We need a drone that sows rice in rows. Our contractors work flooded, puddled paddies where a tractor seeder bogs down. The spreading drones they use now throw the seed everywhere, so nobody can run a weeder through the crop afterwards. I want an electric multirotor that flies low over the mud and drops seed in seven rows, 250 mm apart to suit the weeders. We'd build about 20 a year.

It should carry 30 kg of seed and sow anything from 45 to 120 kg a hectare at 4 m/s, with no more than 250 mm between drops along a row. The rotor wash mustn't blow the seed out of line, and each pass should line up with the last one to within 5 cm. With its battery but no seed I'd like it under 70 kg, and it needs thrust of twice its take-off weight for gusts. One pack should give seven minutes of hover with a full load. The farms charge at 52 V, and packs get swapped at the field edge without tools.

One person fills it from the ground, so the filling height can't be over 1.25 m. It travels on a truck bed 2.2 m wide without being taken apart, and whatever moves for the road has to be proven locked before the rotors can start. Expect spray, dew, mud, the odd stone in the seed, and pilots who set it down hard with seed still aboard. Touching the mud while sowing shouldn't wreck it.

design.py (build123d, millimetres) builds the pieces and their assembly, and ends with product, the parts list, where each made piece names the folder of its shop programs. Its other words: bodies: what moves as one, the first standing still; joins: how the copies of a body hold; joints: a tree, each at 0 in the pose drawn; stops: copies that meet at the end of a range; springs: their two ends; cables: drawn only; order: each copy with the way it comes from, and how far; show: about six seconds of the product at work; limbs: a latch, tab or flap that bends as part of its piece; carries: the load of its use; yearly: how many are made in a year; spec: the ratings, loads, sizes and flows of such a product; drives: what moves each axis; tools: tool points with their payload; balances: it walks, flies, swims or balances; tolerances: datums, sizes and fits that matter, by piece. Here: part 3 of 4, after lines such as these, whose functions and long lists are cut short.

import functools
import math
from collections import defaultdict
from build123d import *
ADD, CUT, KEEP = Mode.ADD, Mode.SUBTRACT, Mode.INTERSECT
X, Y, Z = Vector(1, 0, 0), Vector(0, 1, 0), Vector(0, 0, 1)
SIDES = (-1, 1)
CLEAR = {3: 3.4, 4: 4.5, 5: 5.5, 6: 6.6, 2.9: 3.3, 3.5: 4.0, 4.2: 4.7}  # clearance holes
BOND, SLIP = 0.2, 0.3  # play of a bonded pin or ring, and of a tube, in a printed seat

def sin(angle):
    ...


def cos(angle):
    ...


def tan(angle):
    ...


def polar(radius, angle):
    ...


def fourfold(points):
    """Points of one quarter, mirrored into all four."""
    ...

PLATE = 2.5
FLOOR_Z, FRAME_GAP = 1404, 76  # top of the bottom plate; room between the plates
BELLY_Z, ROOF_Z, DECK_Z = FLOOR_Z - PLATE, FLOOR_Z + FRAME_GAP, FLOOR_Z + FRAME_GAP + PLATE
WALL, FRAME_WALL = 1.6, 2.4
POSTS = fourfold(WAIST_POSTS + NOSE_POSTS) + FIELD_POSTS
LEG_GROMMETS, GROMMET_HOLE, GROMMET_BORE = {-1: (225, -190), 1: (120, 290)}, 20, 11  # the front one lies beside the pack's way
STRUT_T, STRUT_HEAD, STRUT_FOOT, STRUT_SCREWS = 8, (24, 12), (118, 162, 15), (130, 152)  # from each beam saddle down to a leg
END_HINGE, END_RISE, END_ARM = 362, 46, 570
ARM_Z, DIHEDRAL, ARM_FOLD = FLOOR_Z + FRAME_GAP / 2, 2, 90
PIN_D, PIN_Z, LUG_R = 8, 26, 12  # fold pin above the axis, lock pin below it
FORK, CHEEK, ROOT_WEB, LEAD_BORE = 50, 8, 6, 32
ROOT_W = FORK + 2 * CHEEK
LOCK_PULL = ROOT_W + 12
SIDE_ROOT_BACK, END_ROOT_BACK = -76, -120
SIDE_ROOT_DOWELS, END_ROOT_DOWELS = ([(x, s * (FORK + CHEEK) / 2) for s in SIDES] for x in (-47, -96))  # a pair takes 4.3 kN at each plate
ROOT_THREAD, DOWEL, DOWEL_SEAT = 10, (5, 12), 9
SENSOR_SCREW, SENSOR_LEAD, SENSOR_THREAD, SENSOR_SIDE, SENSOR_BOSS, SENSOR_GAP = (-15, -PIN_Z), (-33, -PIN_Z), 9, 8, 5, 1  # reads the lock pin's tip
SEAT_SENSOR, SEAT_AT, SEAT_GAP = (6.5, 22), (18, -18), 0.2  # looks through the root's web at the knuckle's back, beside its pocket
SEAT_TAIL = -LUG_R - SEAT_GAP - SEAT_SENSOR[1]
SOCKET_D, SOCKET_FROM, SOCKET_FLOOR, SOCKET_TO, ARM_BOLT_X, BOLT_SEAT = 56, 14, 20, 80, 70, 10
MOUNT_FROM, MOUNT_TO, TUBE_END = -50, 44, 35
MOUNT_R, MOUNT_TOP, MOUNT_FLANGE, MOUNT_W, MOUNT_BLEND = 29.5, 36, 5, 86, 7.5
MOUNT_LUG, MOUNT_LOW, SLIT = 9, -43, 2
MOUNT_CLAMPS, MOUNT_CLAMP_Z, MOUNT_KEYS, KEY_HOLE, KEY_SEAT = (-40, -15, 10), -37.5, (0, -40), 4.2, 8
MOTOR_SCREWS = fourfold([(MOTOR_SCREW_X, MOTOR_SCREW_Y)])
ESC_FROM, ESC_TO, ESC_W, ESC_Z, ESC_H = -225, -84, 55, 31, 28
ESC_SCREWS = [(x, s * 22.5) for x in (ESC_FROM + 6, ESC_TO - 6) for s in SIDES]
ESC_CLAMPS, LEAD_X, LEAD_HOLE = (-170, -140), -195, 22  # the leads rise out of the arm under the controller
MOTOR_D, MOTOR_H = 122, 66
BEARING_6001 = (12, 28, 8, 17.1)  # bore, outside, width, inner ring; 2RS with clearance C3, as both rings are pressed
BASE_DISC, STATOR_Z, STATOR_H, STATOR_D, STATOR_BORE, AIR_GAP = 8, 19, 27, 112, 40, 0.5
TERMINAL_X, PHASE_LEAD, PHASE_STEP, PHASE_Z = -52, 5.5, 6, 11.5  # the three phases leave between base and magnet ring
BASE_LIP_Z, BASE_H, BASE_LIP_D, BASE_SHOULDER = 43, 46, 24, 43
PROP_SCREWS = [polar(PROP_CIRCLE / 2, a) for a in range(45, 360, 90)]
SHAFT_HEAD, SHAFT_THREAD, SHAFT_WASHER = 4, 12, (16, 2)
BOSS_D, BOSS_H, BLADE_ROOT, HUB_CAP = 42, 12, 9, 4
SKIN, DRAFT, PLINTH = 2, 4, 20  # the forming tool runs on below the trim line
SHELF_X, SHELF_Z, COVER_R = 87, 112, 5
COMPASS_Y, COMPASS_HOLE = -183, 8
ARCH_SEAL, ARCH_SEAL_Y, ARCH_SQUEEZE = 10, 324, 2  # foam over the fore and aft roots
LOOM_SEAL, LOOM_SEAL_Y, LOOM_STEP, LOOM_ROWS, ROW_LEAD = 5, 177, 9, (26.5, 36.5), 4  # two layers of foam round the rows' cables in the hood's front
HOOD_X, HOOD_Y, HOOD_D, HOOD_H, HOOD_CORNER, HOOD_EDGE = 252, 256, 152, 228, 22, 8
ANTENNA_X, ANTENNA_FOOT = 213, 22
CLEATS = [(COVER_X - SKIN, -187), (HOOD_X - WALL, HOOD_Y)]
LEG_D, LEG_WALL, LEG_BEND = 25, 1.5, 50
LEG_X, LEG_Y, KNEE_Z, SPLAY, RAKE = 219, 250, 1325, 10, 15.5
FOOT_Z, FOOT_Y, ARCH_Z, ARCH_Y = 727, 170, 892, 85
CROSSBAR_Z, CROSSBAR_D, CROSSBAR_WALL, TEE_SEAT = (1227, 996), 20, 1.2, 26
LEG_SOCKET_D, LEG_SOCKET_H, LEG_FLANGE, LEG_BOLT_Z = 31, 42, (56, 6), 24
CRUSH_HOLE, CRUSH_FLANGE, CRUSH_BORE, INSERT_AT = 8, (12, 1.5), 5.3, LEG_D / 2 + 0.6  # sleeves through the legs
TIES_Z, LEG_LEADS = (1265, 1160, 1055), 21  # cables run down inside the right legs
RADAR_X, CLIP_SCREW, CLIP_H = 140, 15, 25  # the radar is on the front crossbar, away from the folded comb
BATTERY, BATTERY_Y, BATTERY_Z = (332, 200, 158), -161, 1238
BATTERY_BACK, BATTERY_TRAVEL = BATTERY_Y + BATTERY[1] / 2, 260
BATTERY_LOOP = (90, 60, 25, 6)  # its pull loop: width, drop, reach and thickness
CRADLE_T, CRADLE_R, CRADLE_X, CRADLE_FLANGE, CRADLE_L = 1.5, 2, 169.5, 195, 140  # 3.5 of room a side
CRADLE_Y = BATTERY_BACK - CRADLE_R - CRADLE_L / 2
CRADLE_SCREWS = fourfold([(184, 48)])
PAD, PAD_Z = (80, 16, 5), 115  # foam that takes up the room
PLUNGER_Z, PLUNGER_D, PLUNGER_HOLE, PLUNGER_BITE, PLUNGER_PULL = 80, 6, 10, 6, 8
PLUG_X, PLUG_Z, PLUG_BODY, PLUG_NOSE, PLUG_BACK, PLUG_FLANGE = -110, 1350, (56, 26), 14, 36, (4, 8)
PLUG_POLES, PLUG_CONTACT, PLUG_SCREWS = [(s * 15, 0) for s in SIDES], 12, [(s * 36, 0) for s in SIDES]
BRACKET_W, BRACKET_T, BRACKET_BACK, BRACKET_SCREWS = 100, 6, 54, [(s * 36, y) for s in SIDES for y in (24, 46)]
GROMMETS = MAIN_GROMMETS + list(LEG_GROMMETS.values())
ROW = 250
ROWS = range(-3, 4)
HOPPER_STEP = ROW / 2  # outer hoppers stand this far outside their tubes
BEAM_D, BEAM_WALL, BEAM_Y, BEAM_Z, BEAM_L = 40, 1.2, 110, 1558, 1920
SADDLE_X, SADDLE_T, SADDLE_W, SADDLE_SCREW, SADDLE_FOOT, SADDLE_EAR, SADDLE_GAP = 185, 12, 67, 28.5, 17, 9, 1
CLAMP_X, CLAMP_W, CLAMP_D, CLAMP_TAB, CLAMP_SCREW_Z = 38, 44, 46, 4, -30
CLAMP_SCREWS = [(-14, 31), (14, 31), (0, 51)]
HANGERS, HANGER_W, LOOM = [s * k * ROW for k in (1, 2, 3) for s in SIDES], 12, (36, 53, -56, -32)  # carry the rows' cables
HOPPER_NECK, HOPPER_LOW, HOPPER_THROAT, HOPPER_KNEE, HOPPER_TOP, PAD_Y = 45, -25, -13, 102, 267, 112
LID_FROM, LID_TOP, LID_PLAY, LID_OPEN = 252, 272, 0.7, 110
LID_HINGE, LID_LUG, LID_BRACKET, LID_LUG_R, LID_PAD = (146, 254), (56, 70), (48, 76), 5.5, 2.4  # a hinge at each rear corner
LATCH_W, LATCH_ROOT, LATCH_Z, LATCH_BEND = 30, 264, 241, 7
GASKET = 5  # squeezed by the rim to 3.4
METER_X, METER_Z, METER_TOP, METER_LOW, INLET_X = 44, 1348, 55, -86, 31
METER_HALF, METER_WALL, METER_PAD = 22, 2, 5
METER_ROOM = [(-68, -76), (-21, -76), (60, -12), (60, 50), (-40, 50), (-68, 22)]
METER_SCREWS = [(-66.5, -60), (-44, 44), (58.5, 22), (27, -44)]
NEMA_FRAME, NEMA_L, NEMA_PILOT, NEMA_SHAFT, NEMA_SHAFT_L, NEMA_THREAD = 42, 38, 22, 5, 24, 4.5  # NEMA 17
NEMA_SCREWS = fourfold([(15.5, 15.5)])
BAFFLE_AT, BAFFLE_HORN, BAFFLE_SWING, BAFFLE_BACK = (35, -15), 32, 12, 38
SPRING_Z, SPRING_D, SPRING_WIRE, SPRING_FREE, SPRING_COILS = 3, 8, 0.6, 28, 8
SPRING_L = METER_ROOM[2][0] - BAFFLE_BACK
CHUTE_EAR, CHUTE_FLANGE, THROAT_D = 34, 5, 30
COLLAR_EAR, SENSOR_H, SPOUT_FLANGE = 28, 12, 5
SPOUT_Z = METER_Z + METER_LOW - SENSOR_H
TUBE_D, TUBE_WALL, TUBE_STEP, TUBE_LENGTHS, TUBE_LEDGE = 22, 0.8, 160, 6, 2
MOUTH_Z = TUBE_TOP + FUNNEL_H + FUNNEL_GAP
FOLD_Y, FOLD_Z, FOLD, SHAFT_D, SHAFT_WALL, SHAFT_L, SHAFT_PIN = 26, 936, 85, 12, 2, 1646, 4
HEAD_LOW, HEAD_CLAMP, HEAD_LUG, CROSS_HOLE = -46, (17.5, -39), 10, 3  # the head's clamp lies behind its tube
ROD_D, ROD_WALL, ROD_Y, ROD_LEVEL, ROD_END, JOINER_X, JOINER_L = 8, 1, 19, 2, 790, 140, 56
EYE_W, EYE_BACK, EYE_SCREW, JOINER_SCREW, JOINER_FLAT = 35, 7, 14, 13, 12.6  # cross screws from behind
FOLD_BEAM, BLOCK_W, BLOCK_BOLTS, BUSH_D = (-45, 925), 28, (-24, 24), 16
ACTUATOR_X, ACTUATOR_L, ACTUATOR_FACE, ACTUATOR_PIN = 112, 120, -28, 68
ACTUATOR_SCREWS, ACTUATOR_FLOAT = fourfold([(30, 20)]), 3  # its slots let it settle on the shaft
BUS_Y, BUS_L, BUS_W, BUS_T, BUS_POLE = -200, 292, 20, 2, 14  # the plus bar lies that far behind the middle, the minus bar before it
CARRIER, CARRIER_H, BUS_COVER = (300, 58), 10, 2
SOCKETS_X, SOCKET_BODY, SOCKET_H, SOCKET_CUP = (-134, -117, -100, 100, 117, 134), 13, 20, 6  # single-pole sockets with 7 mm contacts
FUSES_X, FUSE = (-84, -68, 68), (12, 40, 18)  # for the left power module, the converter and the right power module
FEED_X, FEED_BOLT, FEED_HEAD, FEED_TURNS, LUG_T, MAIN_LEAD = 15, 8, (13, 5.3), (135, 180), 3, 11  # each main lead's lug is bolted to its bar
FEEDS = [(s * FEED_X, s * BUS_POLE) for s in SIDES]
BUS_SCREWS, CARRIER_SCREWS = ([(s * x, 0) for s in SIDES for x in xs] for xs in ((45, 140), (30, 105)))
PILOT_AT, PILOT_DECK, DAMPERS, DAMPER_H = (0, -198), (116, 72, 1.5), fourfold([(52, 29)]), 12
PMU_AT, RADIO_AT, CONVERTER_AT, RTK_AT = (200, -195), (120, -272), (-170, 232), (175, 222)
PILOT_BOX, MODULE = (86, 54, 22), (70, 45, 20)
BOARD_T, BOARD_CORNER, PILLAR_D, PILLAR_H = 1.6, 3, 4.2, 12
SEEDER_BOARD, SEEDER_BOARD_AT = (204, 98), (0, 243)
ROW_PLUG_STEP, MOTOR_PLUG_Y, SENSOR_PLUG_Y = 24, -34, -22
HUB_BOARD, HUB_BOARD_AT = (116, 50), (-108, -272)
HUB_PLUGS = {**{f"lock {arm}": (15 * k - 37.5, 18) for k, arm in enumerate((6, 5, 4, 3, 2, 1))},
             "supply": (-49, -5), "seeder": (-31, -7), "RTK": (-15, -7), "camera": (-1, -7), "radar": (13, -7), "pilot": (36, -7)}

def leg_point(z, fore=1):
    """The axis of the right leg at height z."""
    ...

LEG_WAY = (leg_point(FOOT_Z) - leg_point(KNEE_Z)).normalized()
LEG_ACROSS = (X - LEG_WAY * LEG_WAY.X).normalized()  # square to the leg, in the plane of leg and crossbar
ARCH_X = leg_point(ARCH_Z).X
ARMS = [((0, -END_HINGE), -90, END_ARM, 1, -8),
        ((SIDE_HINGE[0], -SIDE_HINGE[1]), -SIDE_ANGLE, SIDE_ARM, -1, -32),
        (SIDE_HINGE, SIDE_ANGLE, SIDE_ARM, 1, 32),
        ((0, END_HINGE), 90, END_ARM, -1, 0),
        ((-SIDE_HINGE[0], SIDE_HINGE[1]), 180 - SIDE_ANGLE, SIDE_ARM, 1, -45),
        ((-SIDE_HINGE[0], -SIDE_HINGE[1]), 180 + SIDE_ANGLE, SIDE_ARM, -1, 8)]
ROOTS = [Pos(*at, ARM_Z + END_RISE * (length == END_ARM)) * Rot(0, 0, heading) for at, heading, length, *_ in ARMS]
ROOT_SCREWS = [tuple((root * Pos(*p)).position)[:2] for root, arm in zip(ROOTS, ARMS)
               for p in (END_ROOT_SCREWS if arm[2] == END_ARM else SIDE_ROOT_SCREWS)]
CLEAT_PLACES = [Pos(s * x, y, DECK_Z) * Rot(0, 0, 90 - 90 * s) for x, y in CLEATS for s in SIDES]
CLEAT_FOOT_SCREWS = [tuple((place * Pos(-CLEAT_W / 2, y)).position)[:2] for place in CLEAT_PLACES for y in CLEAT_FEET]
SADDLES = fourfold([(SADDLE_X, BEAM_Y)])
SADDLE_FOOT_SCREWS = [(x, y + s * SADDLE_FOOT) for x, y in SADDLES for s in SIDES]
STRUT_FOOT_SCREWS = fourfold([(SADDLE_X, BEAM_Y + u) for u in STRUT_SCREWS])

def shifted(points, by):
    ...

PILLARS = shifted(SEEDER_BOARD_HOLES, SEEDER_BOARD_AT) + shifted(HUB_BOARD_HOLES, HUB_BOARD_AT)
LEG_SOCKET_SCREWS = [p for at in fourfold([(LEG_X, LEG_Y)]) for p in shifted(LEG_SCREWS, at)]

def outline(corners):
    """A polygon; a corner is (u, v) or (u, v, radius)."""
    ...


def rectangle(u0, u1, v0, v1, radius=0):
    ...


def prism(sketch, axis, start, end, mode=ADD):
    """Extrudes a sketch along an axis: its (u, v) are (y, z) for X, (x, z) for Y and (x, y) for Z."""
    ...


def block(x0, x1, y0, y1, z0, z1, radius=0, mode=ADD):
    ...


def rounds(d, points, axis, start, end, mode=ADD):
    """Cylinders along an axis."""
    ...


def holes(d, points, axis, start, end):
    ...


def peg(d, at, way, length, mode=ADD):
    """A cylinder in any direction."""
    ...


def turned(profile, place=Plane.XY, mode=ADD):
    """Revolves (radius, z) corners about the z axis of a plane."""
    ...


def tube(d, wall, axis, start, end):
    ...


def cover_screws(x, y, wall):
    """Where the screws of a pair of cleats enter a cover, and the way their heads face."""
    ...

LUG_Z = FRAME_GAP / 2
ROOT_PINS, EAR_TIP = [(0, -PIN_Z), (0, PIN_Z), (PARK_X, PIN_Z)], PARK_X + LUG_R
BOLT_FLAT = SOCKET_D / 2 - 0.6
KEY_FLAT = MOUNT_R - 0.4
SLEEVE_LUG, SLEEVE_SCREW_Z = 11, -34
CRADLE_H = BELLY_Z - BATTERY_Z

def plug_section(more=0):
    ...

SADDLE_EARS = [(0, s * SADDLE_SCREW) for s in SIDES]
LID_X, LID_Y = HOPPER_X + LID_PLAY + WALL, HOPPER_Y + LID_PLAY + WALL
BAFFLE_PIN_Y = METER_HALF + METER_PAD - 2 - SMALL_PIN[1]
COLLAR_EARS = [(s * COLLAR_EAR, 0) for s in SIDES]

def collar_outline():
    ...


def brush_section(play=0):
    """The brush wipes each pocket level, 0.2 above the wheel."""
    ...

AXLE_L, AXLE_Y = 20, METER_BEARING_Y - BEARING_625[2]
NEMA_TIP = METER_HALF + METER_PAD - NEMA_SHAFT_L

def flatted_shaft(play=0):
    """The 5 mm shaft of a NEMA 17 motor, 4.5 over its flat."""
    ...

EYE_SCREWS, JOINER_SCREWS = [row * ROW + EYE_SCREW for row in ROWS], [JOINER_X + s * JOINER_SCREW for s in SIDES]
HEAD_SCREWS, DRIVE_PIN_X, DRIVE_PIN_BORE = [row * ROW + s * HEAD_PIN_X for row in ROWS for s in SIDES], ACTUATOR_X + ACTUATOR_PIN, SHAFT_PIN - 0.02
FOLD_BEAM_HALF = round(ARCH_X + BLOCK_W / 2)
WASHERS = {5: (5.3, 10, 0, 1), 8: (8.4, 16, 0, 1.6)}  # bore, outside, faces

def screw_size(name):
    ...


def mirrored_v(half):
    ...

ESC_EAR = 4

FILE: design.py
def make_stepper_shaft():
    with BuildPart() as part:
        prism(flatted_shaft(), "Y", NEMA_TIP, METER_HALF)
        rounds(NEMA_SHAFT, [(0, 0)], "Y", METER_HALF, METER_HALF + METER_PAD + NEMA_L - 4)
    return part.part


def make_brush():
    with BuildPart() as part:
        prism(brush_section(), "Y", 0.2 - METER_HALF, METER_HALF - 0.2)
    return part.part


def make_seed_sensor():
    with BuildPart() as part:
        prism(collar_outline(), "Z", 0, SENSOR_H)
        block(-7, 7, 0, 30, 1, SENSOR_H - 1)
        holes(THROAT_D, [(0, 0)], "Z", 0, SENSOR_H)
        holes(CLEAR[3.5], COLLAR_EARS, "Z", 0, SENSOR_H)
    return part.part


ACTUATOR_MOUNTS = shifted(ACTUATOR_SCREWS, (0, FOLD_BEAM[1] - FOLD_Z))


def make_actuator_case():
    face = ACTUATOR_FACE - FOLD_Y
    with BuildPart() as part:
        prism(rectangle(face, 36, -52, 36, 8), "X", -ACTUATOR_L / 2, ACTUATOR_L / 2)
        chamfer(part.faces().filter_by(Axis.X).edges(), 3)
        rounds(18, [(0, -20)], "Z", -60, 44)
        holes(24.1, [(0, 0)], "X", -ACTUATOR_L, ACTUATOR_L)
        holes(5, ACTUATOR_MOUNTS, "Y", face, face + 12)
    return part.part


def make_actuator_output():
    with BuildPart() as part:
        tube(24, (24 - SHAFT_D - 0.1) / 2, "X", -ACTUATOR_L / 2, ACTUATOR_PIN + 7)
        holes(SHAFT_PIN, [(ACTUATOR_PIN, 0)], "Y", -12, 12)
    return part.part


def make_battery():
    x, y, high = BATTERY[0] / 2, BATTERY[1] / 2, BATTERY[2]
    plug, (wide, drop, reach, thick) = (PLUG_X, PLUG_Z - BATTERY_Z), BATTERY_LOOP
    with BuildPart() as part:
        Box(*BATTERY, align=(Align.CENTER, Align.CENTER, Align.MIN))
        fillet(part.edges(), 6)
        corners = [Vector(s * wide / 2, 4 - y - out * reach, high - 10 - out * drop) for s, out in ((-1, 0), (-1, 1), (1, 1), (1, 0))]
        with BuildLine() as loop:
            FilletPolyline(*corners, radius=wide / 3)
        with BuildSketch(Plane(corners[0], z_dir=corners[1] - corners[0])):
            Circle(thick / 2)
        sweep(path=loop.wire())
        rounds(16, [(wide, high - 30)], "Y", -y - 1, -y)  # power key
        prism(Pos(*plug) * plug_section(SLIP), "Y", y - PLUG_NOSE - 1, y, CUT)
        rounds(PLUG_CONTACT - 0.1, shifted(PLUG_POLES, plug), "Y", y - PLUG_NOSE - 1, y - 1)
        for s in SIDES:
            peg(PLUNGER_D + 1, (s * x, CRADLE_Y - BATTERY_Y, PLUNGER_Z), X * -s, PLUNGER_BITE + 2, CUT)
    return part.part


def make_box(length, width, high, radius=4):
    """Flight controller, receivers and other sealed units."""
    with BuildPart() as part:
        block(-length / 2, length / 2, -width / 2, width / 2, 0, high, radius)
        chamfer(part.faces().sort_by(Axis.Z)[-1].edges(), min(1.5, radius / 2))
    return part.part


def make_finned_box(length, width, high):
    with BuildPart() as part:
        block(-length / 2, length / 2, -width / 2, width / 2, 0, high, 3)
        for y in range(-24, 25, 8):
            block(-length, length, y - 2, y + 2, high - 8, high, mode=CUT)
    return part.part


def make_battery_plug():
    """Its nose leads the pack's recess on; the two contacts float in it by 1.5."""
    with BuildPart() as part:
        prism(plug_section(), "Y", -PLUG_NOSE, PLUG_BACK)
        chamfer(part.faces().sort_by(Axis.Y)[0].edges(), 3)
        prism(rectangle(-43, 43, -17, 17, 5), "Y", *PLUG_FLANGE)
        holes(PLUG_CONTACT, PLUG_POLES, "Y", -PLUG_NOSE, 0)
        holes(CLEAR[4], PLUG_SCREWS, "Y", *PLUG_FLANGE)
    return part.part


PLUNGER_BARREL, PLUNGER_COLLAR, PLUNGER_LIP = 20, (3, 7), 0.8


def make_plunger_body():
    """z = 0 is the outside of the cradle's wall, behind which its lip is flared; its spring is left undrawn"""
    bore, floor, roof = PLUNGER_D / 2 + 0.05, PLUNGER_COLLAR[0], PLUNGER_COLLAR[1] + PLUNGER_PULL
    r, inside, lip = PLUNGER_HOLE / 2, -CRADLE_T, -CRADLE_T - PLUNGER_LIP
    with BuildPart() as part:
        turned([(bore, inside), (r - 1, inside), (r - 0.5, lip), (r + 1, lip), (r + 1, inside), (r, inside), (r, 0), (7, 0), (7, PLUNGER_BARREL),
                (bore, PLUNGER_BARREL), (bore, roof), (4.5, roof), (4.5, floor), (bore, floor)])
    return part.part


def make_plunger_pin():
    r, tip, knob = PLUNGER_D / 2, BATTERY[0] / 2 - PLUNGER_BITE - CRADLE_X - CRADLE_T, PLUNGER_BARREL + 0.5
    with BuildPart() as part:
        turned([(0, tip), (r - 1, tip), (r, tip + 1), (r, knob), (6, knob), (6, knob + 5), (10, knob + 7), (10, knob + 12, 2), (0, knob + 12)])
        rounds(8.8, [(0, 0)], "Z", *PLUNGER_COLLAR)
    return part.part


def make_socket():
    with BuildPart() as part:
        turned([(0, -4), (SOCKET_CUP / 2, -4), (SOCKET_CUP / 2, 0), (SOCKET_BODY / 2, 0), (SOCKET_BODY / 2, SOCKET_H, 1.5), (0, SOCKET_H)])
    return part.part


LUG_WAY, LUG_BARREL, LUG_L = Vector(cos(45), 0, sin(45)), Vector(16, 0, 8), 22


def make_cable_lug():
    with BuildPart() as part:
        rounds(18, [(0, 0)], "Z", 0, LUG_T)
        prism(outline([(6, 0), (10, 0), (11, 2.5), (19, 6.5), (14, 11), (10, LUG_T), (6, LUG_T)]), "Y", -4, 4)
        peg(MAIN_LEAD + 1, LUG_BARREL, LUG_WAY, LUG_L)
        holes(FEED_BOLT + 0.4, [(0, 0)], "Z", 0, LUG_T)
    return part.part


def make_tube_plug(d, wall):
    r, bore = d / 2, d / 2 - wall
    with BuildPart() as part:
        turned([(0, 3), (r, 3, 2), (r, 0), (bore + 0.02, 0), (bore + 0.02, -11), (bore - 1, -13), (bore - 2, -13), (bore - 2, 0), (0, 0)])
    return part.part


def make_grommet():
    r, bore = GROMMET_HOLE / 2, GROMMET_BORE / 2
    with BuildPart() as part:
        turned([(bore, -2.5), (r + 1.2, -2.5), (r + 1.2, 0), (r, 0), (r, PLATE), (r + 1.2, PLATE), (r + 0.4, PLATE + 2.5), (bore, PLATE + 2.5)])
    return part.part


def make_cable_tie():
    """Drawn round a leg (z) and the cables beside it (x)."""
    def loop(more):
        r, small, slope = LEG_D / 2 + more, 6.5 + more, math.degrees(math.acos((LEG_D / 2 - 6.5) / (LEG_LEADS - 2)))
        with BuildSketch() as sketch:
            Circle(r)
            with Locations((LEG_LEADS - 2, 0)):
                Circle(small)
            add(outline(mirrored_v([polar(r, slope), shifted([polar(small, slope)], (LEG_LEADS - 2, 0))[0]])))
        return sketch.sketch

    with BuildPart() as part:
        prism(loop(1.2), "Z", -2.4, 2.4)
        block(LEG_LEADS + 5, LEG_LEADS + 10, -3, 3, -3.5, 3.5, 1)
        prism(loop(0), "Z", -4, 4, CUT)
    return part.part


ANTENNA_STUD = 32


def make_antenna():
    with BuildPart() as part:
        turned([(0, -ANTENNA_STUD), (5, -ANTENNA_STUD), (5, 0), (14, 0), (14, 36, 3), (0, 36)])
    return part.part


def bar_unit(length, width, high):
    """Radar or camera: a case with two tapped holes in its back."""
    back = -CROSSBAR_D / 2
    with BuildPart() as part:
        block(-length / 2, length / 2, -width / 2, width / 2, back - high, back, 10)
        chamfer(part.faces().sort_by(Axis.Z)[0].edges(), 4)
        holes(4, [(0, s * CLIP_SCREW) for s in SIDES], "Z", back - 9, back)
    return part.part


RADAR_CASE, CAMERA_CASE = (96, 72, 44), (90, 56, 34)


def make_height_radar():
    """Its window is in the side that faces the ground."""
    with BuildPart() as part:
        add(bar_unit(*RADAR_CASE))
        rounds(32, [(0, 2 - (CROSSBAR_D + RADAR_CASE[2]) / 2)], "Y", RADAR_CASE[1] / 2, RADAR_CASE[1] / 2 + 2)
    return part.part


def make_camera():
    """Looks down on the sown rows."""
    face = -CROSSBAR_D / 2 - CAMERA_CASE[2]
    with BuildPart() as part:
        add(bar_unit(*CAMERA_CASE))
        rounds(44, [(0, 0)], "Z", face - 4, face)
    return part.part


# ---------------------------------------------------------------- where each copy stands, and the order of assembly
# Each machine screw without a lock nut or a patch is set with medium thread-locker.
PLACES, BODIES = defaultdict(list), defaultdict(list, frame=[])
JOINS, JOINTS, STOPS, DRIVES, LIMBS, SPRINGS, TOOLS, GROUPS, ORDER = ([] for _ in range(9))
WORLD = Location()
DECK = Pos(0, 0, DECK_Z)


def point(place, at=(0, 0, 0)):
    return [round(v, 3) for v in (place * Pos(*at)).position]


def heading(place, way):
    return [round(v, 6) for v in (place * Pos(way)).position - place.position]


def facing(at, way):
    return Plane(at, z_dir=way).location


def put(piece, place, body="frame"):
    PLACES[piece].append(place)
    BODIES[body].append(name := f"{piece}-{len(PLACES[piece])}")
    return name


def step(copies, way=None, travel=30, place=WORLD):
    copies = [copies] if isinstance(copies, str) else list(copies)
    return {"put": copies} if way is None else {"put": copies, "from": heading(place, way), "travel": travel}


def drive_in(piece, place, points, way, body="frame"):
    """Screws, nuts or inserts at points of a frame, their heads toward way."""
    travel = (screw_size(piece)[1] if "x" in piece.split()[1] else 12) + 4
    return step([put(piece, place * facing(at, way), body) for at in points], way, travel, place)


def at_z(points, z):
    return [(x, y, z) for x, y in points]


def at_y(points, y):
    return [(x, y, z) for x, z in points]


def group(name, steps):
    GROUPS.append({"group": name, "steps": steps})
    return "@" + name


def join(kind, one, *others):
    JOINS.extend([one, other, kind] for other in others)


def joint(name, on, place, at, axis, kind="hinge", **more):
    JOINTS.append({"name": name, "type": kind, "on": on, "moves": name, "at": point(place, at), "axis": heading(place, axis), **more})


def stops(name, ends, *pair):
    STOPS.extend({"joint": name, "at": end, "between": list(pair)} for end in ends)


def insert(host, piece, place, at, way, body="frame"):
    done = drive_in(piece, place, [at], way, body)
    join("press", host, *done["put"])  # knurled and melted in with a hot tip
    return done


def bolt_through_leg(place, at, way):
    """A sleeve and its screw, from the side way of a point on the leg's axis."""
    seat = Vector(at) + way * LEG_D / 2
    return [step(put("Crush sleeve", place * facing(seat, way)), way, 30, place), drive_in("ISO7380 M5x35", place, [seat + way * CRUSH_FLANGE[1]], way)]


def plug_ends(piece, host, half, y, z):
    plugs = {s: put(piece, facing((s * half, y, z), X * s)) for s in SIDES}
    join("press", host, *plugs.values())  # their ribs, 0.5 oversize, are drawn as they sit
    return [step(plug, X * s, 20) for s, plug in plugs.items()]


def bearing(size, place, fixed, turning):
    return [put(f"Bearing {size} outer", place, fixed), put(f"Bearing {size} inner", place, turning)]


def fit_landing_gear():
    bars, legs = [], []
    for piece, z in zip(("Upper crossbar", "Lower crossbar"), CROSSBAR_Z):
        for fore in SIDES:
            bar = put(piece, Pos(0, leg_point(z, fore).Y, z))
            steps = [step(bar)]
            for s in SIDES:
                at, across, along = (Vector(s * v.X, fore * v.Y, v.Z) for v in (leg_point(z), LEG_ACROSS, LEG_WAY))
                place = Plane(at, x_dir=-across, z_dir=along).location
                tee = put("Tee", place)
                join("glue", bar, tee)
                seated = group(tee, [step(tee), insert(tee, "INSERT M5x8", place, (INSERT_AT, 0, 0), -X)])
                steps.append(step(seated, X * s))
                legs += bolt_through_leg(place, (0, 0, 0), -X)
            bars.append(group(bar, steps))
    left, right = put("Leg", Rot(0, 0, 180)), put("Leg", WORLD)
    steps = [step(left), *(step(bar, X, 40) for bar in bars), step(right, X, 40), *legs]
    for x, y in fourfold([(LEG_X, LEG_Y)]):
        place, out = Pos(x, y, BELLY_Z), X * math.copysign(1, x)
        at = Vector(0, 0, -LEG_BOLT_Z)
        steps += [step(put("Leg socket", place), Z, 50), drive_in("ISO7380 M5x40", place, [at + out * LEG_SOCKET_D / 2], out),
                  drive_in("ISO7040 M5", place, [at - out * LEG_SOCKET_D / 2], -out)]
    beam, bracket = put("Fold beam", Pos(0, *FOLD_BEAM)), put("Actuator bracket", Pos(ACTUATOR_X, *FOLD_BEAM))
    join("glue", beam, bracket)
    yoke, bolts = [step(beam), step(bracket, X, 260)], []
    for s in SIDES:
        place = Pos(s * ARCH_X, 0, ARCH_Z)
        pivot, bush = put("Pivot block", place), put("Pivot bush", facing((s * (ARCH_X - BLOCK_W / 2), FOLD_Y, FOLD_Z), X * -s))
        join("glue", beam, pivot)
        join("press", pivot, bush)
        inserts = [insert(pivot, "INSERT M5x8", place, (0, y, INSERT_AT), -Z) for y in BLOCK_BOLTS]
        yoke.append(step(group(pivot, [step(pivot), step(bush, X * -s, 35), *inserts]), X * s, 35))
        bolts += [done for y in BLOCK_BOLTS for done in bolt_through_leg(place, (0, y, 0), -Z)]
    steps += [step(group("fold yoke", yoke + plug_ends("Fold beam plug", beam, FOLD_BEAM_HALF, *FOLD_BEAM)), Z, 60), *bolts]
    for piece, place in (("Height radar", RADAR), ("Camera", CAMERA)):
        unit, clip = put(piece, place), put("Bar clip", place)
        steps += [step(unit, -Z, 30, place), step(clip, Z, 30, place),
                  drive_in("ISO4762 M4x30", place, [(0, s * CLIP_SCREW, CLIP_H - CROSSBAR_D / 2) for s in SIDES], Z)]
    return group("landing gear", steps)


RADAR = Pos(RADAR_X, -leg_point(CROSSBAR_Z[1]).Y, CROSSBAR_Z[1]) * Rot(-90, 0, 0)
CAMERA = Pos(0, leg_point(CROSSBAR_Z[1]).Y, CROSSBAR_Z[1])
BUS_TOP = FLOOR_Z + CARRIER_H
BUS = Pos(0, BUS_Y, BUS_TOP)
LUGS = [BUS * Pos(*at) * Rot(0, 0, turn) for at, turn in zip(FEEDS, FEED_TURNS)]
PLUG = Pos(PLUG_X, BATTERY_BACK, PLUG_Z)


def fit_bus():
    carrier, cover = put("Bus carrier", BUS * Pos(0, 0, -CARRIER_H)), put("Bus cover", BUS)
    bars = [put("Bus bar", BUS * Pos(0, 0, -BUS_T) * Rot(0, 0, turn)) for turn in (180, 0)]
    sockets = [[put("Power socket", BUS * Pos(x, s * BUS_POLE)) for x in SOCKETS_X] for s in SIDES]
    fuses = [put("Tap fuse", BUS * Pos(x, 0)) for x in FUSES_X]
    for bar, own in zip(bars, sockets):
        join("solder", bar, *own, *fuses)
    join("glue", carrier, cover)
    soldered = group("bus bars", [step(bars[0]), step(sockets[0] + fuses, Z), step(bars[1], -Z), step(sockets[1], Z)])
    return group("bus", [
        step(carrier), step([put("ISO4017 M8x20", BUS * Pos(*at, -BUS_T) * Rot(180, 0, 0)) for at in FEEDS], Z), step(soldered, Z), step(cover, Z),
        drive_in("TAPPING 2.9x9.5", BUS, at_z(BUS_SCREWS, BUS_COVER), Z), step([put("Cable lug", lug) for lug in LUGS], Z),
        drive_in("ISO7089 M8", BUS, at_z(FEEDS, LUG_T), Z), drive_in("ISO7040 M8", BUS, at_z(FEEDS, LUG_T + WASHERS[8][3]), Z)])


def fit_root(n):
    place, end = ROOTS[n], ARMS[n][2] == END_ARM
    root, bush = put("End root" if end else "Side root", place), put("Root liner", place * facing((-LUG_R - ROOT_WEB, 0, 0), X))
    steps = [step(root)]
    if end:
        join("glue", root, shield := put("Root shield", place))
        steps.append(step(shield, -Z, 130))
    join("glue", root, bush, seat := put("Seat sensor", place))
    for s in SIDES:
        seats = at_z(END_ROOT_DOWELS if end else SIDE_ROOT_DOWELS, s * (LUG_Z - DOWEL_SEAT) - END_RISE * end)
        join("press", root, *(dowels := [put("ISO2338 5x12", place * facing(at, Z * s)) for at in seats]))
        steps.append(step(dowels, Z * s, 15))
    return group(root, [
        *steps, step(bush, -X, -END_ROOT_BACK, place), step(seat, -X, -END_ROOT_BACK, place), step(put("Lock sensor", place), -Y, 15, place),
        drive_in("ISO7380 M3x16", place, at_y([SENSOR_SCREW], -ROOT_W / 2 - SENSOR_SIDE), -Y), drive_in("ISO7380 M3x6", place, at_y([SENSOR_SCREW], ROOT_W / 2), Y)])


def fit_cradle():
    place = Pos(0, CRADLE_Y, BATTERY_Z)
    cradle = put("Battery cradle", place)
    steps = [step(cradle)]
    for k, s in enumerate(SIDES, 1):
        body, wall = f"plunger {k}", place * facing((s * (CRADLE_X + CRADLE_T), 0, PLUNGER_Z), X * s)
        barrel, pin = put("Plunger", wall), put("Plunger pin", wall, body)
        pad = put("Cradle pad", place * Plane((s * CRADLE_X, 0, PAD_Z), x_dir=Y, z_dir=X * -s).location)
        join("stake", cradle, barrel)
        join("glue", cradle, pad)
        joint(body, "frame", wall, (0, 0, 0), Z, "slide", range=[0, PLUNGER_PULL])
        stops(body, (0, PLUNGER_PULL), pin, barrel)
        steps += [step([barrel, pin], X * s, 20), step(pad, X * -s)]
    foot, nut = BELLY_Z - PLUG_Z, PLUG_FLANGE[1] + BRACKET_T
    return [step(group(cradle, steps), -Z), drive_in("ISO7380 M4x10", place, at_z(CRADLE_SCREWS, CRADLE_H + PLATE), Z),
            drive_in("ISO10511 M4", place, at_z(CRADLE_SCREWS, CRADLE_H - CRADLE_T), -Z),
            step(put("Plug bracket", PLUG), -Z), drive_in("ISO7380 M4x16", PLUG, at_z(BRACKET_SCREWS, foot + PLATE), Z),
            drive_in("ISO10511 M4", PLUG, at_z(BRACKET_SCREWS, foot - BRACKET_T), -Z),
            step(put("Battery plug", PLUG), -Y, 60), drive_in("ISO7380 M4x16", PLUG, at_y(PLUG_SCREWS, PLUG_FLANGE[0]), -Y),
            drive_in("ISO10511 M4", PLUG, at_y(PLUG_SCREWS, nut), Y)]


def fit_top_plate():
    plate = put("Top plate", Pos(0, 0, ROOF_Z))
    pillars = [put("Board pillar", Pos(*at, ROOF_Z)) for at in PILLARS]
    join("press", plate, *pillars)
    steps = [step(plate), step(pillars, -Z, 16)]
    for place in CLEAT_PLACES:
        cleat = put("Cleat", place)
        inserts = [insert(cleat, "INSERT M4x6", place, at, way) for at, way in cover_screws(0, 0, 0)[2:]]
        steps.append(step(group(cleat, [step(cleat), *inserts]), Z))
    dampers = shifted(DAMPERS, PILOT_AT)
    return group("top plate", [
        *steps, drive_in("TAPPING 3.5x13", WORLD, at_z(CLEAT_FOOT_SCREWS, ROOF_Z), -Z),
        step([put("Damper", DECK * Pos(*at)) for at in dampers], Z), drive_in("ISO7380 M3x6", WORLD, at_z(dampers, ROOF_Z), -Z),
        step([put("Beam saddle", Pos(*at, BEAM_Z)) for at in SADDLES], Z),
        step([put("Strut", Plane((x, y, FLOOR_Z), x_dir=Y * y, z_dir=X * y).location) for x, y in SADDLES], -Z),
        drive_in("ISO7380 M4x25", WORLD, at_z(SADDLE_FOOT_SCREWS, ROOF_Z - STRUT_HEAD[1]), -Z)])


def fit_frame():
    plate, well = put("Bottom plate", Pos(0, 0, BELLY_Z)), put("Well wall", Pos(0, 0, FLOOR_Z))
    join("glue", plate, well)
    grommets = [put("Grommet", Pos(*at, BELLY_Z)) for at in GROMMETS]
    turns = [Pos(0, 0, ARM_Z) * turn for turn in (WORLD, Rot(180, 0, 0), Rot(0, 180, 0), Rot(0, 0, 180))]
    ORDER.extend([
        step(plate), *(step(fit_root(n), Z) for n in range(len(ARMS))),
        step([put("Post", Pos(*at, FLOOR_Z)) for at in POSTS], Z), drive_in("ISO7380 M4x10", WORLD, at_z(ROOT_SCREWS + POSTS, BELLY_Z), -Z),
        step(grommets, -Z, 10), step(fit_bus(), Z), drive_in("TAPPING 3.5x9.5", BUS, at_z(CARRIER_SCREWS, -CARRIER_H - PLATE), -Z), *fit_cradle(),
        step(fit_landing_gear(), -Z, 200), drive_in("ISO7380 M4x8", WORLD, at_z(LEG_SOCKET_SCREWS, FLOOR_Z), Z), step(well, Z),
        step([put(piece, turn) for piece in ("Waist wall", "Nose wall") for turn in turns], Z, 85)])


def close_frame():
    """The arms lie on trestles, and their leads are laid and plugged in, before the top plate goes on."""
    ORDER.extend([step(fit_top_plate(), Z, 130), drive_in("ISO7380 M4x10", WORLD, at_z(ROOT_SCREWS + POSTS, DECK_Z), Z),
                  drive_in("ISO7380 M4x10", WORLD, at_z(STRUT_FOOT_SCREWS, BELLY_Z), -Z)])


def arm_place(n):
    return ROOTS[n] * Rot(0, -DIHEDRAL, 0)


def pod_place(n):
    return arm_place(n) * Pos(ARMS[n][2], 0, 0)


def fit_motor(n):
    arm, rotor = f"arm {n + 1}", f"rotor {n + 1}"
    place = pod_place(n) * Pos(0, 0, MOUNT_TOP)
    spun = place * Rot(0, 0, ARMS[n][4] - ARMS[n][1])
    base, stator = put("Motor base", place, arm), put("Stator", place, arm)
    bell, shaft, ring = (put(piece, spun, rotor) for piece in ("Motor bell", "Motor shaft", "Magnet ring"))
    upper, lower = (bearing(6001, place * Pos(0, 0, z), arm, rotor) for z in (BASE_LIP_Z - BEARING_6001[2], 0))
    join("glue", base, stator)
    join("glue", bell, ring)
    join("press", base, upper[0], lower[0])
    join("press", shaft, bell, upper[1], lower[1])
    joint(rotor, arm, place, (0, 0, STATOR_Z), Z * ARMS[n][3])
    DRIVES.append({"joint": rotor, "by": [stator, ring], "rated": 11, "peak": 23, "speed": 22200})
    turning = group(rotor, [step(bell), step(shaft, Z, 75, place), step(ring, -Z, 10, place)])
    between = place * Pos(0, 0, BEARING_6001[2])
    # The upper inner ring is backed through the empty bore while the shaft goes in; the lower bearing is pressed on by both its rings.
    return group(f"motor {n + 1}", [
        step(base), step(upper, -Z, 50, place), step(stator, Z, 45, place), step(turning, Z, 55, place),
        step([put("Bearing spacer", between, arm), put("Inner spacer", between, rotor)], -Z, 40, place), step(lower, -Z, 15, place),
        step(put("Shaft washer", spun * Pos(0, 0, -SHAFT_WASHER[1]), rotor), -Z, 10, place), drive_in("ISO7380 M5x12", spun, [(0, 0, -SHAFT_WASHER[1])], -Z, rotor)])


def fit_arm(n):
    body, lock, root, place, pod = f"arm {n + 1}", f"lock pin {n + 1}", ROOTS[n], arm_place(n), pod_place(n)
    end = ARMS[n][2] == END_ARM
    fork = f"End root-{1 + n // 3}" if end else f"Side root-{n - n // 3}"
    knuckle, arm = put("Knuckle", place, body), put("End arm" if end else "Side arm", place, body)
    saddle, mount = put("Controller saddle", pod, body), put("Motor mount", pod, body)
    bush = put("Knuckle liner", place * facing((SOCKET_FLOOR, 0, 0), -X), body)
    join("glue", knuckle, arm, bush)
    join("clamp", arm, saddle, mount)
    joint(lock, "frame", root, (0, 0, -PIN_Z), Y, "slide", range=[0, LOCK_PULL], comes_out=True)  # it goes back in through the ears to hold the raised arm
    joint(body, "frame", root, (0, 0, PIN_Z), -Y, range=[0, ARM_FOLD], after={lock: LOCK_PULL})
    stops(body, (0, ARM_FOLD), knuckle, fork)
    built = group(body, [
        step(knuckle), step(bush, X, 100, place), step(arm, X, 70, place), drive_in("ISO4762 M5x65", place, [(ARM_BOLT_X, -BOLT_FLAT, 0)], -Y, body),
        drive_in("ISO7040 M5", place, [(ARM_BOLT_X, BOLT_FLAT, 0)], Y, body), step(saddle, X, 300, place), step(mount, X, 95, place),
        *(drive_in("ISO7380 M4x6", pod, [(x, s * KEY_FLAT, 0) for x in MOUNT_KEYS], Y * s, body) for s in SIDES),
        drive_in("ISO4762 M4x16", pod, [(x, -MOUNT_LUG, MOUNT_CLAMP_Z) for x in MOUNT_CLAMPS], -Y, body),
        drive_in("TAPPING 4.2x22", pod, [(x, -SLEEVE_LUG, SLEEVE_SCREW_Z) for x in ESC_CLAMPS], -Y, body),
        step(put("Motor controller", pod, body), Z, 30, pod), drive_in("TAPPING 2.9x13", pod, at_z(ESC_SCREWS, ESC_Z + ESC_EAR), Z, body),
        step(put("Front lamp" if ARMS[n][0][1] < 0 else "Rear lamp", pod * facing((MOUNT_TO, 0, 0), X), body), X, 15, pod),
        step(fit_motor(n), Z, 20, pod), drive_in("ISO4762 M4x12", pod, at_z(MOTOR_SCREWS, MOUNT_TOP - MOUNT_FLANGE), -Z, body)])
    ORDER.extend([
        step(built, X, EAR_TIP + 20, root), step(put("Fold pin", root * facing((0, ROOT_W / 2, PIN_Z), Y)), Y, 75, root),
        step(put("DIN6799 6", root * Plane((0, -ROOT_W / 2 - 0.225, PIN_Z), x_dir=-X, z_dir=-Y).location), X, 15, root),
        step(put("Lock pin", root * facing((0, ROOT_W / 2, -PIN_Z), Y), lock), Y, 80, root)])


def fit_propeller(n):
    rotor = f"rotor {n + 1}"
    place = pod_place(n) * Pos(0, 0, MOUNT_TOP + MOTOR_H) * Rot(0, 0, ARMS[n][4] - ARMS[n][1])
    ORDER.extend([
        step(put("Propeller CCW" if ARMS[n][3] > 0 else "Propeller CW", place, rotor), Z, 20, place),
        step(put("Hub cap", place * Pos(0, 0, BOSS_H), rotor), Z, 20, place),
        drive_in("ISO4762 M4x25", place, at_z(PROP_SCREWS, BOSS_H + HUB_CAP), Z, rotor)])


def hopper_x(row):
    return row * ROW + (math.copysign(HOPPER_STEP, row) if row else 0)


def meter_place(row):
    """The meters of the left rows are the same, turned round."""
    return Pos(row * ROW, 0, METER_Z) * Rot(0, 0, 180 * (row < 0)) * Pos(METER_X, 0, 0)

def fit_meter(row):
    place, wheel_body, baffle_body = meter_place(row), f"meter {row + 4}", f"baffle {row + 4}"
    housing, cover, motor = (put(piece, place) for piece in ("Meter housing", "Meter cover", "Meter motor"))
    shaft, wheel = put("Meter motor shaft", place, wheel_body), put("Meter wheel", place, wheel_body)
    axle = put("ISO2338 5x20", place * facing((0, AXLE_Y, 0), Y), wheel_body)
    rings = bearing(625, place * facing((0, AXLE_Y, 0), Y), "frame", wheel_body)
    pin, baffle = put("ISO2338 3x50", place * facing((BAFFLE_AT[0], BAFFLE_PIN_Y, BAFFLE_AT[1]), Y)), put("Baffle", place, baffle_body)
    spring = put("Baffle spring", place * facing((BAFFLE_BACK, 0, SPRING_Z), X))
    join("glue", housing, pin)
    join("glue", cover, rings[0])
    join("glue", axle, wheel)
    join("press", axle, rings[1])
    joint(wheel_body, "frame", place, (0, 0, 0), -Y)
    joint(baffle_body, "frame", place, (BAFFLE_AT[0], 0, BAFFLE_AT[1]), Y, range=[0, BAFFLE_SWING])
    stops(baffle_body, (0, BAFFLE_SWING), baffle, housing)
    SPRINGS.append({"copy": spring, "from": [baffle_body, point(place, (BAFFLE_BACK, 0, SPRING_Z))], "to": ["frame", point(place, (BAFFLE_BACK + SPRING_L, 0, SPRING_Z))]})
    DRIVES.append({"joint": wheel_body, "by": [motor, shaft], "rated": 0.3, "peak": 0.4, "speed": 540})
    return group(wheel_body, [
        step(housing), step([motor, shaft], Y, 30, place), drive_in("ISO7380 M3x6", place, at_y(NEMA_SCREWS, METER_HALF + 2), -Y),
        step(group(wheel, [step(wheel), step(axle, -Y, 20, place)]), -Y, 50, place), step(pin, -Y, 55, place), step(baffle, -Y, 50, place),
        step(spring, -Y, 35, place), step(put("Brush", place), -Y, 50, place), step(group(cover, [step(cover), step(rings, Y, 12, place)]), -Y, 15, place),
        drive_in("TAPPING 2.9x9.5", place, at_y(METER_SCREWS, -METER_HALF - METER_WALL), -Y)])


def fit_row(row):
    meter, place, body, latch = meter_place(row), Pos(hopper_x(row), 0, BEAM_Z), f"lid {row + 4}", f"latch {row + 4}"
    collar = Pos(row * ROW, 0, SPOUT_Z)
    hopper, down = put("Hopper", place), put("Chute" if row else "Centre chute", meter * Pos(INLET_X, 0, METER_TOP))
    lid, gasket = put("Hopper lid", place, body), put("Lid gasket", place * Pos(0, 0, LID_TOP - WALL - GASKET), body)
    hinges = [drive_in(piece, place, [(s * x, *LID_HINGE)], X * s * out) for s in SIDES
              for piece, x, out in (("ISO4762 M4x35", LID_BRACKET[1], 1), ("ISO10511 M4", LID_BRACKET[0], -1))]
    join("glue", hopper, down)
    join("glue", lid, gasket)
    joint(body, "frame", place, (0, *LID_HINGE), -X, range=[0, LID_OPEN], after={latch: LATCH_BEND}, holds_by=[lid, hopper])
    stops(body, (0,), gasket, hopper)
    stops(body, (LID_OPEN,), lid, hopper)
    LIMBS.append({"name": latch, "of": lid, "box": [[-LATCH_W / 2 - 0.5, -LID_Y - 8, LATCH_Z - 12], [LATCH_W / 2 + 0.5, 2 - LID_Y, LATCH_ROOT]],
                  "at": point(place, (0, WALL / 2 - LID_Y, LATCH_ROOT)), "axis": [-1, 0, 0], "range": [0, LATCH_BEND]})
    TOOLS.append({"on": hopper, "at": point(place, (0, 0, HOPPER_KNEE + 40)), "payload_kg": 4.3})
    ORDER.append(step(group(f"row {row + 4}", [
        step(fit_meter(row)), step(down, Z), drive_in("TAPPING 3.5x13", meter, [(INLET_X, s * CHUTE_EAR, METER_ROOM[3][1] + METER_WALL) for s in SIDES], -Z),
        step(hopper, Z), step(put("Seed sensor", collar), -Z), step(put("Spout", Pos(row * ROW, 0, MOUTH_Z)), -Z),
        drive_in("TAPPING 3.5x25", collar, at_z(COLLAR_EARS, -SPOUT_FLANGE), -Z),
        step(group(body, [step(lid), step(gasket, -Z, 45)]), Z, 50), *hinges]), Z, 950))


def fit_seeder():
    screws = []
    for fore in SIDES:
        beam = put("Beam", Pos(0, fore * BEAM_Y, BEAM_Z))
        steps = [step(beam)]
        for x in sorted([hopper_x(row) + s * CLAMP_X for row in ROWS for s in SIDES] + HANGERS * (fore > 0), key=abs):
            place = Pos(x, fore * BEAM_Y, BEAM_Z) * Rot(0, 0, 180 * (fore < 0))
            ring = put("Loom hanger" if x in HANGERS else "Beam clamp", place)
            join("clamp", beam, ring)
            steps.append(step(ring, X * math.copysign(1, x), BEAM_L / 2 - abs(x) + CLAMP_W))
            if x in HANGERS:
                steps.append(drive_in("TAPPING 4.2x22", place, [(0, -SLEEVE_LUG, CLAMP_SCREW_Z)], -Y))
            else:
                screws += [drive_in("TAPPING 2.9x13", place, at_y(CLAMP_SCREWS, PAD_Y - BEAM_Y + CLAMP_TAB), Y),
                           drive_in("TAPPING 4.2x22", place, [(0, SLEEVE_LUG, CLAMP_SCREW_Z)], Y)]
        ORDER.append(step(group(beam, steps + plug_ends("Beam plug", beam, BEAM_L / 2, fore * BEAM_Y, BEAM_Z)), Z, 60))
    caps = [put("Saddle cap", Pos(*at, BEAM_Z)) for at in SADDLES]
    for k, (cap, at) in enumerate(zip(caps, SADDLES)):
        join("clamp", f"Beam-{1 + (at[1] > 0)}", cap, f"Beam saddle-{k + 1}")
    ORDER.extend([step(caps, Z), drive_in("ISO4762 M4x20", WORLD, [(*p, BEAM_Z + SADDLE_EAR) for at in SADDLES for p in shifted(SADDLE_EARS, at)], Z)])
    for row in ROWS:
        fit_row(row)
    ORDER.extend(screws)


def fit_comb():
    shaft, heads = put("Fold shaft", Pos(0, FOLD_Y, FOLD_Z), "comb"), []
    for row in ROWS:
        above = put("Tube head", Pos(row * ROW, 0, FOLD_Z), "comb")
        heads.append(above)
        steps = [step(above)]
        for level in reversed(range(TUBE_LENGTHS)):
            length = put("Seed tube", Pos(row * ROW, 0, level * TUBE_STEP), "comb")
            join("clamp" if above in heads else "glue", above, length)
            steps.append(step(length, -Z, 75))
            if level:
                above = put("Rod coupler" if level == ROD_LEVEL else "Coupler", Pos(row * ROW, 0, level * TUBE_STEP - TUBE_LEDGE / 2), "comb")
                join("glue", above, length)
                steps.append(step(above, -Z, 20))
        steps.append(drive_in("TAPPING 3.5x19", Pos(row * ROW, 0, FOLD_Z), [(HEAD_LUG, *HEAD_CLAMP)], X, "comb"))
        ORDER.append(step(group(f"tubes {row + 4}", steps), -Z, 40))
    place, rod_z = Pos(ACTUATOR_X, FOLD_Y, FOLD_Z), ROD_LEVEL * TUBE_STEP - TUBE_LEDGE / 2
    case, output = put("Fold actuator", place), put("Fold actuator output", place, "comb")
    rod, bracket = Pos(0, ROD_Y, rod_z), Pos(ACTUATOR_X, ACTUATOR_FACE - 6, FOLD_BEAM[1])
    long, short, joiner = put("Long tie rod", rod, "comb"), put("Short tie rod", rod, "comb"), put("Rod joiner", rod * Pos(JOINER_X, 0, 0), "comb")
    joint("comb", "frame", WORLD, (0, FOLD_Y, FOLD_Z), X, range=[0, FOLD])  # it hangs in its two bushes alone; it sows nose first, and in a strike the clutch lets the comb swing aft
    DRIVES.append({"joint": "comb", "by": [case, output], "rated": 15, "peak": 25, "speed": 30, "brake": True})  # its self-locking worm is the brake
    ORDER.extend([
        step([case, output], Y, 60), drive_in("ISO7089 M5", bracket, at_y(ACTUATOR_SCREWS, 0), -Y),
        drive_in("ISO4762 M5x16", bracket, at_y(ACTUATOR_SCREWS, -WASHERS[5][3]), -Y),
        step(shaft, X, SHAFT_L + 10), drive_in("TAPPING 2.9x25", WORLD, [(x, FOLD_Y + 11, FOLD_Z) for x in HEAD_SCREWS], Y, "comb"),
        step(pin := put("ISO2338 4x24", place * facing((ACTUATOR_PIN, -12, 0), Y), "comb"), Y, 30),
        step(long, -X, ROD_END + JOINER_X + 10), step(joiner, X, 35), step(short, X, ROD_END - JOINER_X + 10),
        drive_in("TAPPING 2.9x19", rod, [(x, EYE_BACK, 0) for x in EYE_SCREWS], Y, "comb"),
        drive_in("TAPPING 2.9x25", rod, [(x, JOINER_FLAT, 0) for x in JOINER_SCREWS], Y, "comb")])
    join("press", pin, output, shaft)


BOARD_Z = ROOF_Z + PILLAR_H
PILOT_Z = DECK_Z + DAMPER_H + PILOT_DECK[2]
BATTERY_AT = Pos(0, BATTERY_Y, BATTERY_Z)


def fit_electrics():
    deck, pilot = put("Pilot deck", Pos(*PILOT_AT, DECK_Z + DAMPER_H)), put("Flight controller", Pos(*PILOT_AT, PILOT_Z))
    units = [put("Power module", DECK * Pos(s * PMU_AT[0], PMU_AT[1])) for s in SIDES]
    units += [put(piece, DECK * Pos(*at)) for piece, at in (("Radio receiver", RADIO_AT), ("Converter", CONVERTER_AT), ("RTK receiver", RTK_AT))]
    join("glue", deck, pilot)  # stuck on with foam tape
    join("glue", "Top plate-1", *units)  # stuck on with foam tape
    cover, compass = put("Front cover", DECK), put("Compass", DECK * Pos(0, COMPASS_Y, SHELF_Z))
    join("glue", cover, compass)
    hood = DECK * Pos(0, HOOD_Y)
    halves = [put("Hood half", hood * Rot(0, 0, turn)) for turn in (0, 180)]
    join("glue", *halves)
    masts = [(s * ANTENNA_X, 0) for s in SIDES]
    seals = [put("Arch seal", DECK * Rot(0, 0, turn) * Plane.XZ.offset(ARCH_SEAL_Y).location) for turn in (0, 180)]
    layers = [put("Loom seal", DECK * Plane.XZ.offset(-LOOM_SEAL_Y - k * LOOM_SEAL).location) for k in (1, 2)]
    gaskets = [put("Cover gasket", DECK), *(put("Hood gasket", hood * Rot(0, 0, turn)) for turn in (0, 180))]
    for k, seal in enumerate(seals, 1):
        join("glue", f"End root-{k}", seal)
    join("glue", *layers)
    join("glue", "Top plate-1", *layers, *gaskets)
    ORDER.extend([
        step(deck, Z), drive_in("ISO7380 M3x6", WORLD, at_z(shifted(DAMPERS, PILOT_AT), PILOT_Z), Z), step([pilot, *units], Z),
        step([put("Seeder board", Pos(*SEEDER_BOARD_AT, BOARD_Z)), put("Bus hub", Pos(*HUB_BOARD_AT, BOARD_Z))], Z),
        drive_in("ISO7380 M3x6", WORLD, at_z(PILLARS, BOARD_Z + BOARD_T), Z),
        step(seals, Z, 60), *(step(layer, Z, 60) for layer in layers), step(gaskets, Z, 60),
        step(group("front cover", [step(cover), step(compass, Z)]), Z, 360),
        step(group("hood", [step(halves[0]), step(halves[1], -X), step([put("Antenna foot", hood * Pos(*at, HOOD_H)) for at in masts], Z),
                            step([put("RTK antenna", hood * Pos(*at, HOOD_H + ANTENNA_FOOT)) for at in masts], Z, 40),
                            drive_in("ISO4035 M10", hood, at_z(masts, HOOD_H - WALL), -Z)]), Z, 360),
        *(drive_in("ISO7380 M4x8", DECK, [at], way) for cleats, wall in zip(CLEATS, (SKIN, WALL * cos(DRAFT))) for at, way in cover_screws(*cleats, wall))])


def tie_leg_cables():
    for fore in SIDES:
        along = Vector(LEG_WAY.X, fore * LEG_WAY.Y, LEG_WAY.Z)
        for z in TIES_Z:
            tie = put("Cable tie", Plane(leg_point(z, fore), x_dir=(Y - along * along.Y) * -fore, z_dir=along).location)
            join("tie", "Leg-2", tie)
            ORDER.append({"put": [tie], "in_place": "tied"})


def fit_battery():
    pack, pins = put("Battery", BATTERY_AT, "battery"), [f"Plunger pin-{k}" for k in (1, 2)]
    joint("battery", "frame", BATTERY_AT, (0, 0, 0), -Y, "slide", range=[0, BATTERY_TRAVEL], comes_out=True,
          after={f"plunger {k}": PLUNGER_PULL for k in (1, 2)}, holds_by=[pins[0], pack])
    stops("battery", (0,), pack, "Battery cradle-1")
    ORDER.append({**step(pack, -Y, BATTERY_TRAVEL), "aside": {pin: [s * PLUNGER_PULL, 0, 0] for pin, s in zip(pins, SIDES)}})


fit_frame()
for number in range(len(ARMS)):
    fit_arm(number)
close_frame()
fit_seeder()
fit_comb()
fit_electrics()
tie_leg_cables()
for number in range(len(ARMS)):
    fit_propeller(number)
fit_battery()

# ---------------------------------------------------------------- cables
# Rails
#   52 V: 14S pack with its main fuse, 250 A in hover with full hoppers, 820 A for seconds. Its key pre-charges and switches it, and is the hard stop.
#         Fixed plug of 400 A, 900 A peak; two 35 mm2 leads, gripped by grommets, to lugs bolted on the bus bars.
#         Bus to each motor controller: two single-pole sockets and two 5.5 mm leads, 42 A in hover, 137 A at the controller's power limit.
#         Controller to stator: three 5.5 mm phase leads, 76 A in hover, 92 A at rated torque, 193 A at peak torque.
#         The converter and each of the two power modules have a 10 A fuse of their own on the bars.
#   24 V, 10 A: converter; feeds the seeder board.
#   12 V, 5 A, twice: each power module feeds one of the flight controller's two diode-coupled inputs. The right one feeds nothing else.
#         The left one also feeds the hub, where radar, camera, RTK receiver and the lock sensors each have a self-resetting fuse.
#   5 V: flight controller; feeds radio receiver and compass.
#   3.3 V, 0.5 A: regulator on the seeder board, for its processor and the seed sensors.
# Loads and inputs
#   Rotor motors: their controllers, each on a PWM output of the flight controller by a lead of its own, which brings back speed and fault;
#         each controller also feeds its lamp.
#   Lock and seat sensors: twelve inputs of the hub, four cores for each arm's pair; the flight controller won't start the rotors
#         unless all six pins and all six knuckles are seen.
#   Meter motors: seven A4988 drivers on the seeder board, 1 A a phase, four cores each.
#   Seed sensors: seven inputs of the seeder board, three cores each.
#   Fold actuator: DRV8871 bridge and one analogue input of the seeder board, five cores; its worm holds it without power.
#   Through the hub to the flight controller: radar and RTK receiver, a serial line each; seeder board, a CAN pair with a terminator at each end.
#   Radio receiver and compass: flight controller. The camera has its own transmitter.
#   The radio's motor cut stops all rotors and, over CAN, disables the meter drivers.
CABLES = []
BOARD_TOP, PILOT_PLUGS_Z = BOARD_Z + BOARD_T, PILOT_Z + 12


def lead(d, corners, colour="black", bodies=()):
    """A cable along straight runs, with bends of a little over three diameters at the corners."""
    corners = [Vector(*c) for c in corners]
    bodies = [*bodies] + [bodies[-1] if bodies else "frame"] * (len(corners) - len(bodies))
    ways = [(b - a).normalized() for a, b in zip(corners, corners[1:])]
    through = [(bodies[0], corners[0], ways[0])]
    for body, corner, before, after in zip(bodies[1:], corners[1:], ways, ways[1:]):
        reach = 3.3 * d * tan(before.get_angle(after) / 2)
        through += [(body, corner - before * reach, before), (body, corner + after * reach, after)] if reach > 1 else [(body, corner, after)]
    through.append((bodies[-1], corners[-1], ways[-1]))
    CABLES.append({"d": d, "finish": f"{colour} rubber", "through": [[body, [round(v, 2) for v in at], [round(v, 4) for v in way]] for body, at, way in through]})


def hub_plug(name):
    return shifted([HUB_PLUGS[name]], HUB_BOARD_AT)[0]


def from_hub(name, low, lane):
    """From a plug of the hub down through the left hatch, and along the front of the bus as far as x = lane."""
    x, y = hub_plug(name)
    over, down = (BOARD_TOP + 16, -234) if name.startswith("lock") else (BOARD_TOP + 22, -226)
    return [(x, y, BOARD_TOP), (x, y, over), (x, down, over), (x, down, low), (lane, down, low)]


def wire_arm(n, x, loop):
    """Through the hinge, the three leads share a braided sleeve, which is left undrawn"""
    body, root, arm, pod = f"arm {n + 1}", ROOTS[n], arm_place(n), pod_place(n)
    end, side = ARMS[n][2] == END_ARM, math.copysign(1, x)
    for d, colour, y, z, lane, rise in ((5.5, "red", -3.5, -8, 1459, 0), (5.5, "black", 3.5, -8, 1465, 0), (3.5, "grey", 0, 7, 1471, -7)):
        if y:
            pole = BUS_Y - math.copysign(BUS_POLE, y)
            start = [(x, pole, BUS_TOP + SOCKET_H), (x, pole, lane)]
        else:
            output = -178 - 6 * SOCKETS_X[3:].index(abs(x))
            start = [(side * PILOT_BOX[0] / 2, output, PILOT_PLUGS_Z), (side * 70, output, PILOT_PLUGS_Z), (side * 70, output, lane), (x, output, lane)]
        entry = [(-140, y, lane - root.position.Z), (-85, y, z - 28), (-42, y, z)] if end else [(-105, y, lane - loop[-1][2] - ARM_Z), (-55, y, z)]
        fixed = start + [(side * u, v, lane - drop) for u, v, drop in loop] + [point(root, at) for at in entry + [(-24, y, z)]]
        moving = [point(arm, (SOCKET_FLOOR + 10, y, z)), point(pod, (LEAD_X + rise, y, z)), point(pod, (LEAD_X + rise, y, ESC_Z))]
        lead(d, fixed + moving, colour, ["frame"] * len(fixed) + [body])
    lead(2.5, [point(pod, at) for at in ((LEAD_X + 7, 0, ESC_Z), (LEAD_X + 7, 0, 0), (MOUNT_TO - 8, 0, 0))], bodies=[body])
    for y in (-PHASE_STEP, 0, PHASE_STEP):
        lead(PHASE_LEAD, [point(pod, (u, y, MOUNT_TOP + PHASE_Z)) for u in (ESC_TO, TERMINAL_X)], bodies=[body])


def wire_lock(n, low, lane, between):
    """The lead of a lock sensor, the seat sensor's lead that joins it there, and the lanyard of the pin."""
    root, (x, z), cheek = ROOTS[n], SENSOR_LEAD, ROOT_W / 2
    entry = [(-100, -14, -64), (-52, -14, z)] if ARMS[n][2] == END_ARM else [(-100, -14, z)]
    lead(2.5, from_hub(f"lock {n + 1}", low, lane) + [(*at, 1416) for at in between] + [point(root, at) for at in entry + [(x, -14, z), (x, 1 - FORK / 2, z)]])
    lead(2, [point(root, at) for at in ((SEAT_TAIL, *SEAT_AT), (SEAT_TAIL - 8.5, *SEAT_AT), (x, 1 - FORK / 2, z + 2.3))])
    screw = SENSOR_SCREW[0]
    lanyard = [(screw, cheek + 1.5, z), (screw, cheek + 14, z), (screw + 3, cheek + 14, -82), (0, cheek + 8, -82), (0, cheek + 8, z - 5)]
    lead(1.2, [point(root, at) for at in lanyard], bodies=["frame"] * 4 + [f"lock pin {n + 1}"])


def wire_row(row):
    side, x, out, lane_y = -1 if row < 0 else 1, row * ROW, row * LOOM_STEP, 144 + 5 * abs(row)
    for sensor, (plug_y, high) in enumerate(zip((MOTOR_PLUG_Y, SENSOR_PLUG_Y), LOOM_ROWS)):
        plug, z = (row * ROW_PLUG_STEP, SEEDER_BOARD_AT[1] + plug_y), DECK_Z + high
        run = [(*plug, BOARD_TOP), (*plug, z), *[(out, LOOM_SEAL_Y + 19, z)] * bool(row)]
        drop = x + side * (METER_X - 5 + 6 * sensor)
        run += [(out, lane_y, z), (drop, lane_y, z), (drop, 100, 1470)] if row else [(out, lane_y, z), (drop, 72, z)]
        top, back = METER_Z + NEMA_FRAME / 2 + 6, METER_HALF + METER_PAD + NEMA_L
        if sensor:
            run += [(drop, back + 7, 1430), (drop, back + 7, 1300), (x, back, SPOUT_Z + SENSOR_H / 2), (x, 30, SPOUT_Z + SENSOR_H / 2)]
        else:
            run += [(drop, side * (back - 5), 1430), (drop, side * (back - 5), top)]
        lead(ROW_LEAD, run)


def down_leg(fore, across, high):
    """From a height over a grommet, through it, and along the right leg to the lower crossbar."""
    x, y = LEG_GROMMETS[fore][0] + across, LEG_GROMMETS[fore][1]
    return [(x, y, high), (x, y, BELLY_Z - 50), *(tuple(leg_point(z, fore) + Vector(across, -LEG_LEADS * fore, 0)) for z in (1290, CROSSBAR_Z[1] + 32))]
